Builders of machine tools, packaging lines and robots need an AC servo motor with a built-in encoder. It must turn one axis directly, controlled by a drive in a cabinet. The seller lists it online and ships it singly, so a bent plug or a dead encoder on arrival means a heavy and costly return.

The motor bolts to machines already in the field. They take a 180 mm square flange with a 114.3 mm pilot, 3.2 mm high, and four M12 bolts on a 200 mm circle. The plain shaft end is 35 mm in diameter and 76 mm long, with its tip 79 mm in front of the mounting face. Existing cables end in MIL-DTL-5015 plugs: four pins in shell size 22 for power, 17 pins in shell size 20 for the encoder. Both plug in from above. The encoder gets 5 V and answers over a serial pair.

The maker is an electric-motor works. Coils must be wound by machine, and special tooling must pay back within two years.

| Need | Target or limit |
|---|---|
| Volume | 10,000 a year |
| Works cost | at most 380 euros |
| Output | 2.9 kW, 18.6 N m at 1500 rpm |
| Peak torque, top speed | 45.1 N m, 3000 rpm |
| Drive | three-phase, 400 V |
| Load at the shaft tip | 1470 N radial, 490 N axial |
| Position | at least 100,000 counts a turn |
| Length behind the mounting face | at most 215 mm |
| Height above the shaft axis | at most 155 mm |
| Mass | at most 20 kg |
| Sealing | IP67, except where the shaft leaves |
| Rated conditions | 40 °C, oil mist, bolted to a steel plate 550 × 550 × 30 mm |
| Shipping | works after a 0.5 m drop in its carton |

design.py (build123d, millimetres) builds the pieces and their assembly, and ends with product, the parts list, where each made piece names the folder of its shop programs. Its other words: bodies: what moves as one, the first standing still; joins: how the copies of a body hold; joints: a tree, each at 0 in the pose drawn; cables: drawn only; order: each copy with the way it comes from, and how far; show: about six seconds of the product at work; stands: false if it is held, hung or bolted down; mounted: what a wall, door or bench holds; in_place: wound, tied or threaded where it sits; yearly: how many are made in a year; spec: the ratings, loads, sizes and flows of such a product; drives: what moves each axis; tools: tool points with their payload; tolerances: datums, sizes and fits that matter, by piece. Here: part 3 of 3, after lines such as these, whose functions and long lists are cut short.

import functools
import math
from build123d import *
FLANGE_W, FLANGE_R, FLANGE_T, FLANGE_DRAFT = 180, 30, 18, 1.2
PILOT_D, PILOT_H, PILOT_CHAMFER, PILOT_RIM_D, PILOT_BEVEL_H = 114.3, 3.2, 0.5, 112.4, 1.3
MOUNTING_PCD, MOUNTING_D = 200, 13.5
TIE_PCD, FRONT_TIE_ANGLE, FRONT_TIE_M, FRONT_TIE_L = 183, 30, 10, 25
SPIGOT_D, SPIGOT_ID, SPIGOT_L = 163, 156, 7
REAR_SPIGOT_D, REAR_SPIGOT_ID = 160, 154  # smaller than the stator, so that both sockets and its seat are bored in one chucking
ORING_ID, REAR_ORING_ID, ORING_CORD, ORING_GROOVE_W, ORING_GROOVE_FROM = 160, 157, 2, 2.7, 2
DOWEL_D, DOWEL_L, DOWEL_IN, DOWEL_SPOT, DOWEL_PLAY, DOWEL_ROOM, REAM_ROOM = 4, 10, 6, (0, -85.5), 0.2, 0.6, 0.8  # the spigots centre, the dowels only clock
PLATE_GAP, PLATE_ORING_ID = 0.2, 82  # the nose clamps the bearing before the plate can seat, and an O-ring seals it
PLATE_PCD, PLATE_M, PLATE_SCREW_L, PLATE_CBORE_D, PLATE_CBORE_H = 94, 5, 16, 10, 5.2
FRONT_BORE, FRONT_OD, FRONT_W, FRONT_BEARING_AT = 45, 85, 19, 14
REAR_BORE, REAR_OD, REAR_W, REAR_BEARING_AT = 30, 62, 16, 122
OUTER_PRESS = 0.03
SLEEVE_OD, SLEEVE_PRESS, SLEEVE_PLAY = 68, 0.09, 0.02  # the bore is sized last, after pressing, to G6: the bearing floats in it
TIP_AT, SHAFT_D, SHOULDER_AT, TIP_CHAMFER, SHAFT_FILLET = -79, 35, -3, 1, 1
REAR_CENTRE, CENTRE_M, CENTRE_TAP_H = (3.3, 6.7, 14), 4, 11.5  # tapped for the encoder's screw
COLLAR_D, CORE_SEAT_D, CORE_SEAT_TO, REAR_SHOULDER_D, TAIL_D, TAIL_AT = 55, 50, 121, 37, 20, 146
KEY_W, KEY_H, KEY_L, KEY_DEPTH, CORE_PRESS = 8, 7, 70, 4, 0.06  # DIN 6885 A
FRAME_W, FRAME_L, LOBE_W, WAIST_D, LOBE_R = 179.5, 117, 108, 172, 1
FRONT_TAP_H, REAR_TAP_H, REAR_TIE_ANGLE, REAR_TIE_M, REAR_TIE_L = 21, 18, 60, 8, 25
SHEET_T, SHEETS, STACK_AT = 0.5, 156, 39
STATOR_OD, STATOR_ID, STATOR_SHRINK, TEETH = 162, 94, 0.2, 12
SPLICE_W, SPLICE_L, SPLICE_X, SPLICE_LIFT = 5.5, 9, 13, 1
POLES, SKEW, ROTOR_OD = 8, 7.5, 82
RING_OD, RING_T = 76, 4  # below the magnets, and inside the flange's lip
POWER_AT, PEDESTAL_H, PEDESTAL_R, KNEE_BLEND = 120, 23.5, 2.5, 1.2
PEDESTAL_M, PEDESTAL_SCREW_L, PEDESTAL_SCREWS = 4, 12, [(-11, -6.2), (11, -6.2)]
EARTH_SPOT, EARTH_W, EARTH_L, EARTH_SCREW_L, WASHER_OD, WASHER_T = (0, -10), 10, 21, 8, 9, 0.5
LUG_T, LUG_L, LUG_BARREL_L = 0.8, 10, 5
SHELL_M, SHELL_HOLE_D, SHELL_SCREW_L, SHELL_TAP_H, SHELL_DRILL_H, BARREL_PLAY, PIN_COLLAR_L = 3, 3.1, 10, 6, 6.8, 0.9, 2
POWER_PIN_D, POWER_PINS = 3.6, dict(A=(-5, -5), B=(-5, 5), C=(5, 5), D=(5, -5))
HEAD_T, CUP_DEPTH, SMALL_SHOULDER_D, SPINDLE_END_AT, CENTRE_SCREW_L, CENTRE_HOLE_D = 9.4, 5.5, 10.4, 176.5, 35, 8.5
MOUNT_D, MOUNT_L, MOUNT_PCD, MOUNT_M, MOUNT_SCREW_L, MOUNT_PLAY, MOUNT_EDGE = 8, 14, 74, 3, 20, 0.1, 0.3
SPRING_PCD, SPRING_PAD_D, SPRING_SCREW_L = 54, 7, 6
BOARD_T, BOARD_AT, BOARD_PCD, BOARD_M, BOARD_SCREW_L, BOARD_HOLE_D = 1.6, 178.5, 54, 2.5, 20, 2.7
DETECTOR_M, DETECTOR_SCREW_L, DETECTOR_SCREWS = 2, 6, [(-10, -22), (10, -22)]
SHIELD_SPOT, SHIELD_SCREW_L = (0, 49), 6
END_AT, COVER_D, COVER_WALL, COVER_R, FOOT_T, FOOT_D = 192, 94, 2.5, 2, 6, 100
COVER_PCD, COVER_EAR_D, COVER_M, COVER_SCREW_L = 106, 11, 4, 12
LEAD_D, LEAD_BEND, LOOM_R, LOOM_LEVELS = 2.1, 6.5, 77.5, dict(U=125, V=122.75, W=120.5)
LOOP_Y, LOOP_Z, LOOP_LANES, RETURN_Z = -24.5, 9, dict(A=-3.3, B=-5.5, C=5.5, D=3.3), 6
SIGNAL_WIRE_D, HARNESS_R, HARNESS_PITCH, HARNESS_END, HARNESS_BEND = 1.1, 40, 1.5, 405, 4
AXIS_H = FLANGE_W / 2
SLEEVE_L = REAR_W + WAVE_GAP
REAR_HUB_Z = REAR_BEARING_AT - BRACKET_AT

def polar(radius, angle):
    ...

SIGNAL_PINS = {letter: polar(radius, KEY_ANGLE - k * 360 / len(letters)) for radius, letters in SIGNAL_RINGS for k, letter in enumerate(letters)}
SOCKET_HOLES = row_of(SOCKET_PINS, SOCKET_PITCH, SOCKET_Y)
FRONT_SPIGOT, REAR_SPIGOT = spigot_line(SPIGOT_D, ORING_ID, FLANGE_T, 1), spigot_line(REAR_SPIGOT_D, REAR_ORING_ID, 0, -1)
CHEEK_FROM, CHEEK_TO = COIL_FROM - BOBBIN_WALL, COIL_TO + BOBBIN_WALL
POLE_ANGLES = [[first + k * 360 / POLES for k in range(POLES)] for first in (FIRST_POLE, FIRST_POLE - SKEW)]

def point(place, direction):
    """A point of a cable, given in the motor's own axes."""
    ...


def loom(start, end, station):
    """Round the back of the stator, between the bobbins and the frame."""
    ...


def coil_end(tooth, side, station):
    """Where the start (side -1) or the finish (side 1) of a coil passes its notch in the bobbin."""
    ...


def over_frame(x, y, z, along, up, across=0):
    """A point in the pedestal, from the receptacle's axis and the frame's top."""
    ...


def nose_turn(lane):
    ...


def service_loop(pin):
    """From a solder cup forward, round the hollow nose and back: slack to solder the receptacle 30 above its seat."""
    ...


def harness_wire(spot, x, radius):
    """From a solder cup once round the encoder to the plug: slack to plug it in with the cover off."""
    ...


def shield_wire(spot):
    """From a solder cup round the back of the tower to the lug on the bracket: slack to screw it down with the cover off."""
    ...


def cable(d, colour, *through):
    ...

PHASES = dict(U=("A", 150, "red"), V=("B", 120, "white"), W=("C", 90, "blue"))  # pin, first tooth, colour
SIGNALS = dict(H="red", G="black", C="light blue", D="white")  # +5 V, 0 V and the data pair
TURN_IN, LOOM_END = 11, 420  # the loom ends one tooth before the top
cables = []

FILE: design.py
for phase, (pin, first, colour) in PHASES.items():
    level, lane, teeth = LOOM_LEVELS[phase], LOOP_LANES[pin], [first + k * 90 for k in range(TEETH // 3)]
    drop = [over_frame(lane, EARTH_SPOT[1] - 1, RETURN_Z, 1, 0), over_frame(lane, level - POWER_AT - LEAD_BEND, RETURN_Z, 1, 0), over_frame(lane, level - POWER_AT, RETURN_Z - LEAD_BEND, 0, -1)]
    way = loom(90 + TURN_IN + 2, first - TURN_IN, level) if first > 90 else []
    cables.append(cable(LEAD_D, colour, *service_loop(pin), *drop, *way, coil_end(first, -1, level)))
    for tooth in teeth[:-1]:
        cables.append(cable(LEAD_D, colour, coil_end(tooth, 1, level), *loom(tooth + TURN_IN, tooth + 90 - TURN_IN, level), coil_end(tooth + 90, -1, level)))
    way = loom(teeth[-1] + TURN_IN, LOOM_END, level) if teeth[-1] < LOOM_END else []
    cables.append(cable(LEAD_D, colour, coil_end(teeth[-1], 1, level), *way, *[point((SPLICE_X + SPLICE_W / 2 + x, CHEEK_TO + SPLICE_W / 2, level), (-1, 0, 0)) for x in (6.5, 0)]))
cables.append(cable(LEAD_D, "green", *service_loop("D"), over_frame(LOOP_LANES["D"] / 2, LOOP_Y + LEAD_BEND, LOOP_Z, 0, 1, -0.25), *nose_turn(EARTH_SPOT[0]),
                    over_frame(EARTH_SPOT[0], EARTH_SPOT[1] - LUG_L, LOOP_Z - LEAD_BEND, 1, 0)))
for k, ((x, _), (letter, colour)) in enumerate(zip(SOCKET_HOLES, SIGNALS.items())):
    cables.append(cable(SIGNAL_WIRE_D, colour, *harness_wire(SIGNAL_PINS[letter], x, HARNESS_R - k * HARNESS_PITCH)))
cables.append(cable(SIGNAL_WIRE_D, "green", *shield_wire(SIGNAL_PINS["J"])))


# ---------------------------------------------------------------- product

def copies(name, count, first=1):
    return [f"{name}-{k}" for k in range(first, first + count)]


def put(names, way=None, travel=0):
    step = {"put": names if isinstance(names, list) else [names]}
    return {**step, "from": way, "travel": travel} if way else step


def outward(angle):
    x, y = polar(1, angle)
    return [-x, 0, y]


def stacked(names):
    return [put(names[0]), *[put(name, BACK, 2) for name in names[1:]]]


def bonded(names):
    return [[a, b, "glue"] for a, b in zip(names, names[1:])]


def made(name, material, finish, **more):
    return {name: {"folder": name.lower().replace(" ", "_"), "material": material, "finish": finish, **more}}


def bought(name, what, material, finish, grams, **more):
    return {name: {"bought": what, "material": material, "finish": finish, "grams": grams, **more}}


def screw(name, standard, m, length, finish="blackened steel"):
    return {name: {"bought": f"{standard} M{m}x{length}", "finish": finish}}


def fits(*bands):
    """The limits of coaxial fits, each as (diameter, z, (under, over))."""
    return {"features": [{"at": [0, 0, z], "d": d, "size": list(size)} for d, z, size in bands]}


# Limits on the sizes as drawn. The frame's hold before it is shrunk on, which widens its sockets and gives the spigots their play
PILOT_BAND, SHAFT_END_BAND, FRONT_SEAT_BAND, SPIGOT_BAND, FRAME_BAND = (-0.025, 0), (0, 0.01), (-0.015, 0.02), (0, 0.027), (-0.027, 0)
SLEEVE_BAND, RING_BAND, STATOR_BAND, ROTOR_BAND = (-0.01, 0.01), (-0.015, 0.01), (-0.06, 0.06), (-0.04, 0.04)
FRONT, BACK, UP = [0, -1, 0], [0, 1, 0], [0, 0, 1]
BLACK = "#26262a paint"
STATOR_SHEETS, ROTOR_SHEETS = copies("Stator lamination", SHEETS), copies("Rotor lamination", SHEETS)
LINERS = copies("Slot liner", TEETH)
BOBBINS, COILS, MAGNETS = copies("Bobbin", 2 * TEETH), copies("Coil", TEETH), copies("Magnet", 2 * POLES)
POWER_CONTACTS, SIGNAL_CONTACTS = copies("Power contact", len(POWER_PINS)), copies("Signal contact", len(SIGNAL_PINS))
ENCODER_INNER, ENCODER_OUTER = copies("Encoder bearing inner", 2), copies("Encoder bearing outer", 2)
FRONT_BEARING, REAR_BEARING = ["Front bearing outer-1", "Front bearing inner-1"], ["Rear bearing outer-1", "Rear bearing inner-1"]
FRONT_TYPE, REAR_TYPE, SMALL_TYPE = "ball bearing 6209-2RS C3 45x85x19", "ball bearing 6206-2RS C3 30x62x16", "ball bearing 688-2Z 8x16x5"
POWER_TYPE, SIGNAL_TYPE = "receptacle connector MS3102E22-22P, 4 pins, 500 V 46 A", "receptacle connector MS3102E20-29P, 17 pins, 13 A"

product = {
    "name": "AC servo motor with encoder, 2.9 kW",
    "yearly": 10000,
    "pieces": {
        **made("Flange", "aluminium A380", "aluminium", inside=BLACK),  # black on all cast faces, the rim too, and bright where it is masked
        **made("Seal plate", "aluminium A380", "aluminium"),
        **made("Frame", "aluminium 6063-T6", BLACK),
        **made("Rear bracket", "aluminium A380", BLACK),
        **made("Bearing sleeve", "steel C45", "steel"),
        **made("Label", "PET", "white plastic"),
        **made("Stator lamination", "electrical steel M400-50A", "steel"),
        **made("Bobbin", "PBT-GF30 V0", "#e8dfc4 plastic"),
        **made("Shaft", "steel C45", "steel"),
        **made("Rotor lamination", "electrical steel M400-50A", "steel"),
        **made("Balance ring", "stainless steel 304", "stainless steel"),
        **made("Pedestal", "aluminium A380", BLACK),
        **made("Pedestal gasket", "rubber NBR", "black rubber"),
        **made("Power gasket", "rubber NBR", "black rubber"),
        **made("Signal gasket", "rubber NBR", "black rubber"),
        **made("Cover gasket", "rubber NBR", "black rubber"),
        **made("Coupling", "stainless spring steel 301", "stainless steel"),
        **made("Encoder mount", "stainless steel 303", "stainless steel"),
        **made("Encoder housing", "aluminium A380", "aluminium"),
        **made("Encoder shaft", "stainless steel 303", "stainless steel"),
        **made("Disc hub", "stainless steel 303", "stainless steel"),
        **made("Lamp holder", "PBT-GF30", "black plastic"),
        **made("Detector board", "FR4", "green plastic"),
        **made("Main board", "FR4", "green plastic"),
        **made("Encoder cover", "aluminium A380", BLACK),
        **bought("Coil", "enamelled copper winding wire 1.5 mm, class H, 34 turns", "copper", "copper", 116),
        **bought("Slot liner", "aramid slot insulation paper 0.25 mm, class H, cut and creased", "aramid paper", "#efe6c8 plastic", 1.4),
        **bought("Lead grommet", "oval silicone sleeve grommet 26x9x7", "silicone", "#b5442e rubber", 0.4),
        **bought("Encapsulation", "filled epoxy potting resin, class F", "epoxy", "#8a4a22 plastic", 300),
        **bought("Star splice", "insulated crimp splice for 3 wires, 600 V 32 A, to 150 C", "copper", "yellow plastic", 1),
        **bought("Magnet", "arc magnet NdFeB N42UH, nickel plated", "steel", "nickel", 36),
        **bought("Magnet band", "glass fibre banding tape with epoxy resin, 3 turns", "glass fibre", "#d9cf9a plastic", 17),
        **bought("Key", f"parallel key DIN 6885 A {KEY_W}x{KEY_H}x{KEY_L}", "steel", "steel", 30),
        **bought("Front bearing outer", FRONT_TYPE, "steel", "steel", 190),
        **bought("Front bearing inner", FRONT_TYPE, "steel", "steel", 220),
        **bought("Rear bearing outer", REAR_TYPE, "steel", "steel", 95),
        **bought("Rear bearing inner", REAR_TYPE, "steel", "steel", 105),
        **bought("Encoder bearing outer", SMALL_TYPE, "steel", "steel", 2),
        **bought("Encoder bearing inner", SMALL_TYPE, "steel", "steel", 2),
        **bought("Retaining ring", "circlip DIN 471 45x1.75", "spring steel", "blackened steel", 8, flexible=True),
        **bought("Wave washer", "wave spring washer for 6206, 61.5x52.5x0.6, 4 waves, free height 4, 170 N at 2.4", "spring steel", "blackened steel", 4, flexible=True),
        **bought("Oil seal", "radial shaft lip seal TC 45x62x9 NBR", "rubber NBR", "black rubber", 20),
        "O-ring": {"bought": f"ORING {ORING_ID}x{ORING_CORD}", "material": "rubber NBR"},
        "Bracket O-ring": {"bought": f"ORING {REAR_ORING_ID}x{ORING_CORD}", "material": "rubber NBR"},
        "Plate O-ring": {"bought": f"ORING {PLATE_ORING_ID}x{ORING_CORD}", "material": "rubber NBR"},
        "Earth washer": {"bought": f"DIN137 M{PEDESTAL_M}", "finish": "zinc steel"},
        **bought("Encoder shim", "shim ring 14x16x0.2", "steel", "steel", 0.1),
        **bought("Gap shim", "shim ring 8x10.4, 0.1 to 0.5 thick in steps of 0.05", "steel", "steel", 0.08),
        **bought("Toothed washer", "serrated lock washer DIN 6798 A M3", "spring steel", "zinc steel", 0.06),
        "Dowel": {"bought": f"ISO2338 {DOWEL_D}x{DOWEL_L}"},
        **bought("Power receptacle", POWER_TYPE, "aluminium", "#1c1c1c paint", 38),  # in both receptacles the rubber insert is drawn as one with the shell
        **bought("Power contact", POWER_TYPE, "brass", "silver", 2.8),
        **bought("Signal receptacle", SIGNAL_TYPE, "aluminium", "#1c1c1c paint", 30),
        **bought("Signal contact", SIGNAL_TYPE, "brass", "gold", 0.6),
        **bought("Earth lug", "ring terminal M4 for 1.5 mm2 earth wire", "copper", "tin", 0.7),
        **bought("Shield lug", "ring terminal M3 for 0.5 mm2 wire", "copper", "tin", 0.4),
        **bought("Code disc", "glass encoder disc 43x14x1, 2048 lines, index, commutation tracks for 8 poles", "glass", "clear", 3.2),
        **bought("Photodiode array", "photodiode array with amplifiers for 2048 lines, DFN 4x4, 3.3 V 15 mA, to 125 C", "epoxy", "black plastic", 0.04),
        **bought("Reticle", "glass slit mask 4.5x4.5x0.5 for the disc's tracks, chrome side up", "glass", "clear", 0.03),
        **bought("Lamp", "infrared encoder LED 850 nm, point source with collimating glass lens, TO-46, 1.5 V 50 mA, to 125 C", "glass", "clear", 0.3),
        **bought("Pin header", "board-to-board pin header 1x10, 1.27 mm pitch, 1 A", "brass", "gold", 0.3),  # with its plastic body
        **bought("Socket strip", "board-to-board socket 1x10, 1.27 mm pitch, 1 A", "PA6", "black plastic", 0.3),
        **bought("Harness socket", "Molex Micro-Latch 53254-0470 socket, 4 ways, 2 A, to 105 C", "PA6", "white plastic", 0.4),
        **bought("Harness plug", "Molex Micro-Latch 51065-0400 plug, 4 ways, 2 A, to 105 C", "PA6", "white plastic", 0.3),
        **screw("Flange screw", "ISO4762", FRONT_TIE_M, FRONT_TIE_L),
        **screw("Plate screw", "ISO4762", PLATE_M, PLATE_SCREW_L),
        **screw("Bracket screw", "ISO4762", REAR_TIE_M, REAR_TIE_L),
        **screw("Pedestal screw", "ISO4762", PEDESTAL_M, PEDESTAL_SCREW_L),
        **screw("Cover screw", "ISO4762", COVER_M, COVER_SCREW_L),
        **screw("Mount screw", "ISO4762", MOUNT_M, MOUNT_SCREW_L),
        **screw("Centre screw", "ISO4762", CENTRE_M, CENTRE_SCREW_L),
        **screw("Coupling screw", "ISO7045", MOUNT_M, SPRING_SCREW_L, "zinc steel"),
        **screw("Shield screw", "ISO7045", MOUNT_M, SHIELD_SCREW_L, "zinc steel"),
        **screw("Earth screw", "ISO7045", PEDESTAL_M, EARTH_SCREW_L, "zinc steel"),
        **screw("Receptacle screw", "ISO7045", SHELL_M, SHELL_SCREW_L, "zinc steel"),
        **screw("Board screw", "ISO7045", BOARD_M, BOARD_SCREW_L, "zinc steel"),
        **screw("Detector screw", "ISO7045", DETECTOR_M, DETECTOR_SCREW_L, "zinc steel"),
    },
    "bodies": {
        "stator": ["Flange-1", "Frame-1"],
        "rotor": ["Shaft-1", "Key-1", *ROTOR_SHEETS, *MAGNETS, "Magnet band-1", *copies("Balance ring", 2), "Front bearing inner-1", "Retaining ring-1",
                  "Rear bearing inner-1", "Encoder shaft-1", "Centre screw-1", *ENCODER_INNER, "Gap shim-1", "Disc hub-1", "Code disc-1"],
    },
    "joins": [
        # The screws of earth, shield and receptacles carry current and go in dry; all others are set in thread-locking compound
        *bonded(STATOR_SHEETS), *bonded(ROTOR_SHEETS),  # the sheets carry a bonding varnish
        *[[sheet, "Frame-1", "press"] for sheet in STATOR_SHEETS],  # the frame is shrunk on at 140 C
        *[[sheet, "Shaft-1", "press"] for sheet in ROTOR_SHEETS],  # the stack is shrunk on hot
        *[[bobbin, STATOR_SHEETS[0 if k < TEETH else -1], "glue"] for k, bobbin in enumerate(BOBBINS)],  # by the resin
        *[[liner, STATOR_SHEETS[SHEETS // 2], "glue"] for liner in LINERS],  # the resin creeps under them, along all sheets
        *[["Encapsulation-1", bobbin, "glue"] for bobbin in BOBBINS],
        *[[COILS[k % TEETH], bobbin, "tie"] for k, bobbin in enumerate(BOBBINS)],
        ["Star splice-1", BOBBINS[TEETH], "glue"],
        *[[magnet, ROTOR_SHEETS[SHEETS // 4 if k < POLES else -SHEETS // 4], "glue"] for k, magnet in enumerate(MAGNETS)],  # each is glued to all sheets under it
        *[["Magnet band-1", magnet, "glue"] for magnet in MAGNETS],
        *[[ring, "Shaft-1", "press"] for ring in (*copies("Balance ring", 2), "Front bearing inner-1", "Rear bearing inner-1")],
        ["Retaining ring-1", "Shaft-1", "snap"],
        *[[dowel, "Frame-1", "press"] for dowel in copies("Dowel", 3)],
        ["Bearing sleeve-1", "Rear bracket-1", "press"], ["Oil seal-1", "Seal plate-1", "press"], ["Label-1", "Frame-1", "glue"],
        ["Front bearing outer-1", "Flange-1", "press"], ["Lead grommet-1", "Frame-1", "press"],
        *[[ring, "Encoder shaft-1", "glue"] for ring in (*ENCODER_INNER, "Disc hub-1")],  # retaining compound; the shim between the outer rings lets a weight on the hub preload the pair while it cures
        *[[ring, "Encoder housing-1", "glue"] for ring in ENCODER_OUTER],
        ["Code disc-1", "Disc hub-1", "glue"], ["Photodiode array-1", "Detector board-1", "solder"], ["Reticle-1", "Photodiode array-1", "glue"],
        ["Pin header-1", "Detector board-1", "solder"], *[[part, "Main board-1", "solder"] for part in ("Socket strip-1", "Lamp-1", "Harness socket-1")],
        ["Harness plug-1", "Harness socket-1", "press"], ["Socket strip-1", "Pin header-1", "press"],  # both are plugged, and held by their contacts' springs
    ],
    "joints": [{"name": "shaft", "type": "hinge", "on": "stator", "moves": "rotor", "at": [0, 0, AXIS_H], "axis": FRONT}],
    "drives": [{"joint": "shaft", "by": ["Coil-1", "Magnet-1"], "rated": 18.6, "peak": 45.1, "speed": 3000 * 6, "brake": False}],  # all coils on all magnets
    # Rails, all from the drive in its cabinet, which has the fuses and the overload model, and whose contactor and dynamic brake stop the motor:
    #   U, V, W: 400 V, 11.9 A rated, 28 A peak; power contacts A, B, C; 1.5 mm2 FEP leads to the first coil of each phase, jumpers, star splice.
    #     The receptacle is their keyed plug; its cups are soldered and covered with shrink sleeves, which aren't drawn
    #   earth: power contact D; 1.5 mm2 lead to the lug and its own screw, on a bare spot of the frame; from there to the pedestal by its land, and to the shell by toothed washers
    #   encoder: 5 V, 0.15 A at most; signal contacts H and G, RS-485 pair on C and D; four wires to the plug on the main board
    #   shield: signal contact J; a wire to the lug on a bare spot of the rear bracket
    #   3.3 V, 0.08 A: regulator on the main board; feeds the detector board through the pin header. The lamp hangs on 5 V and a current sink
    "cables": cables,
    "order": [
        {"group": "stator stack", "steps": [
            *stacked(STATOR_SHEETS), put(LINERS, FRONT, 82), put(BOBBINS[:TEETH], FRONT, 10), put(BOBBINS[TEETH:], BACK, 10), {"put": COILS, "in_place": "wound"},
            put("Star splice-1", BACK, 15), {"put": ["Encapsulation-1"], "in_place": "poured"}]},
        {"group": "rotor stack", "steps": stacked(ROTOR_SHEETS)},
        {"group": "seal", "steps": [put("Seal plate-1"), put("Oil seal-1", FRONT, 15), put("Plate O-ring-1", BACK, 8)]},
        {"group": "flange", "steps": [put("Flange-1"), put(FRONT_BEARING, FRONT, 40), put("O-ring-1", BACK, 18)]},
        {"group": "rotor", "steps": [
            put("Shaft-1"), put("Balance ring-1", BACK, 120), put("Key-1", UP, 10), put("@rotor stack", BACK, 115), put("Balance ring-2", BACK, 38),
            *[put(magnet, outward(angle), 10) for magnet, angle in zip(MAGNETS, POLE_ANGLES[0] + POLE_ANGLES[1])],
            {"put": ["Magnet band-1"], "in_place": "wound"}, put(REAR_BEARING, BACK, 32),
            # The seal goes on over a tapered fitting sleeve, which covers the shaft's shoulder
            put("@flange", FRONT, 120), put("Retaining ring-1", FRONT, 95), put("@seal", FRONT, 95), put(copies("Plate screw", 4), FRONT, 22)]},
        {"group": "bracket", "steps": [put("Rear bracket-1"), put("Bearing sleeve-1", FRONT, 22), put("Wave washer-1", FRONT, 22), put("Bracket O-ring-1", FRONT, 14)]},
        {"group": "detector", "steps": [put("Detector board-1"), put("Photodiode array-1", BACK, 4), put("Pin header-1", BACK, 6), put("Reticle-1", BACK, 4)]},
        {"group": "board", "steps": [put("Main board-1"), put("Lamp-1", FRONT, 6), put("Socket strip-1", FRONT, 6), put("Harness socket-1", BACK, 6)]},
        {"group": "encoder", "steps": [
            put("Encoder housing-1"), put([ENCODER_OUTER[1], ENCODER_INNER[1]], FRONT, 14), put("Encoder shim-1", FRONT, 10), put([ENCODER_OUTER[0], ENCODER_INNER[0]], FRONT, 10),
            put("Encoder shaft-1", FRONT, 24), put("@detector", BACK, 8), put("Gap shim-1", BACK, 12), put("Disc hub-1", BACK, 12),
            # The disc is centred by its track to 0.003, on the running shaft under a microscope, before its glue is cured;
            # then the detector is shifted in its screw holes to the best sine and cosine, and its screws, which lie outside the disc, are tightened
            put("Code disc-1", BACK, 10), put(copies("Detector screw", 2), BACK, 12),
            put("Lamp holder-1", BACK, 20), put("@board", BACK, 10), put(copies("Board screw", 4), BACK, 24), put("Coupling-1", FRONT, 15), put(copies("Coupling screw", 2), FRONT, 10)]},
        {"group": "cover", "steps": [
            put("Encoder cover-1"), put("Signal gasket-1", UP, 5), put(["Signal receptacle-1", *SIGNAL_CONTACTS], UP, 15),
            put(copies("Toothed washer", 4, 5), UP, 22), put(copies("Receptacle screw", 4, 5), UP, 32)]},
        put("Frame-1"), put("Dowel-3", UP, 12), put("@stator stack", FRONT, 115), put("Dowel-1", FRONT, 10), put("Dowel-2", BACK, 10),
        put("@bracket", BACK, 20), put(copies("Bracket screw", 4), BACK, 28),
        # Against the magnets' pull the rotor is held at both ends: by its shaft end, and by a guide bar that is screwed onto its stub and slides in the bracket's shaft hole
        put("@rotor", FRONT, 140), put(copies("Flange screw", 4), FRONT, 40),
        put("Lead grommet-1", UP, 10), put("Earth lug-1", UP, 10), put("Earth washer-1", UP, 5), put("Earth screw-1", UP, 12), put("Pedestal gasket-1", UP, 10), put("Pedestal-1", UP, 10), put(copies("Pedestal screw", 2), UP, 35),
        put("Power gasket-1", UP, 5), put(["Power receptacle-1", *POWER_CONTACTS], UP, 15), put(copies("Toothed washer", 4), UP, 22), put(copies("Receptacle screw", 4), UP, 32),
        put(copies("Encoder mount", 2), BACK, 10), put("@encoder", BACK, 16), put("Centre screw-1", BACK, 42), put(copies("Mount screw", 2), BACK, 45),
        put("Shield lug-1", BACK, 10), put("Shield screw-1", BACK, 12), put("Harness plug-1", UP, 8),
        put("Cover gasket-1", BACK, 40), put("@cover", BACK, 42), put(copies("Cover screw", 4), BACK, 55), put("Label-1", UP, 5),
    ],
    "show": [{"move": {"shaft": 90}, "seconds": 1}, {"move": {"shaft": 180}, "seconds": 1}, {"move": {"shaft": 1080}, "seconds": 2.5, "steady": True}, {"move": {"shaft": 0}, "seconds": 2}],
    "tools": [{"on": "Shaft-1", "at": [0, TIP_AT, AXIS_H], "payload_kg": 150}],
    "tolerances": {
        "Flange": fits((PILOT_D, -PILOT_H / 2, PILOT_BAND), (FRONT_OD - OUTER_PRESS, FRONT_BEARING_AT + FRONT_W / 2, FRONT_SEAT_BAND), *[(*FRONT_SPIGOT[k], SPIGOT_BAND) for k in (1, 4)]),
        "Frame": fits((SPIGOT_D, SPIGOT_L / 2, FRAME_BAND), (STATOR_OD, FRAME_L / 2, FRAME_BAND), (REAR_SPIGOT_D, FRAME_L - SPIGOT_L / 2, FRAME_BAND)),
        "Rear bracket": fits((SLEEVE_OD, REAR_HUB_Z + SLEEVE_L / 2, SLEEVE_BAND), *[(*REAR_SPIGOT[k], SPIGOT_BAND) for k in (1, 4)]),
        "Bearing sleeve": fits((SLEEVE_OD + SLEEVE_PRESS, SLEEVE_L / 2, SLEEVE_BAND), (REAR_OD + SLEEVE_PLAY, SLEEVE_L / 2, SLEEVE_BAND)),
        "Shaft": fits((SHAFT_D, TIP_AT / 2, SHAFT_END_BAND)),
        "Balance ring": fits((CORE_SEAT_D, RING_T / 2, RING_BAND)),
        "Stator lamination": fits((STATOR_OD + STATOR_SHRINK, SHEET_T / 2, STATOR_BAND)),
        "Rotor lamination": fits((CORE_SEAT_D, SHEET_T / 2, ROTOR_BAND)),
    },
    "stands": False, "mounted": ["Flange-1"],  # bolted to its machine by the flange
    "spec": {
        "size": [FLANGE_W, END_AT - TIP_AT, 227], "grams": 18000, "volts": 400, "watts": 2900, "ip": 67,  # but for the shaft seal
        "mates": [["Flange-1", f"PCD {MOUNTING_PCD}"]],
        "loads": [{"on": "Shaft-1", "newtons": 1470, "way": [0, 0, -1], "at": [0, TIP_AT, AXIS_H]}, {"on": "Shaft-1", "newtons": 490, "way": BACK, "at": [0, TIP_AT, AXIS_H]},
                  {"joint": "shaft", "newton_metres": 45.1}],
    },
}
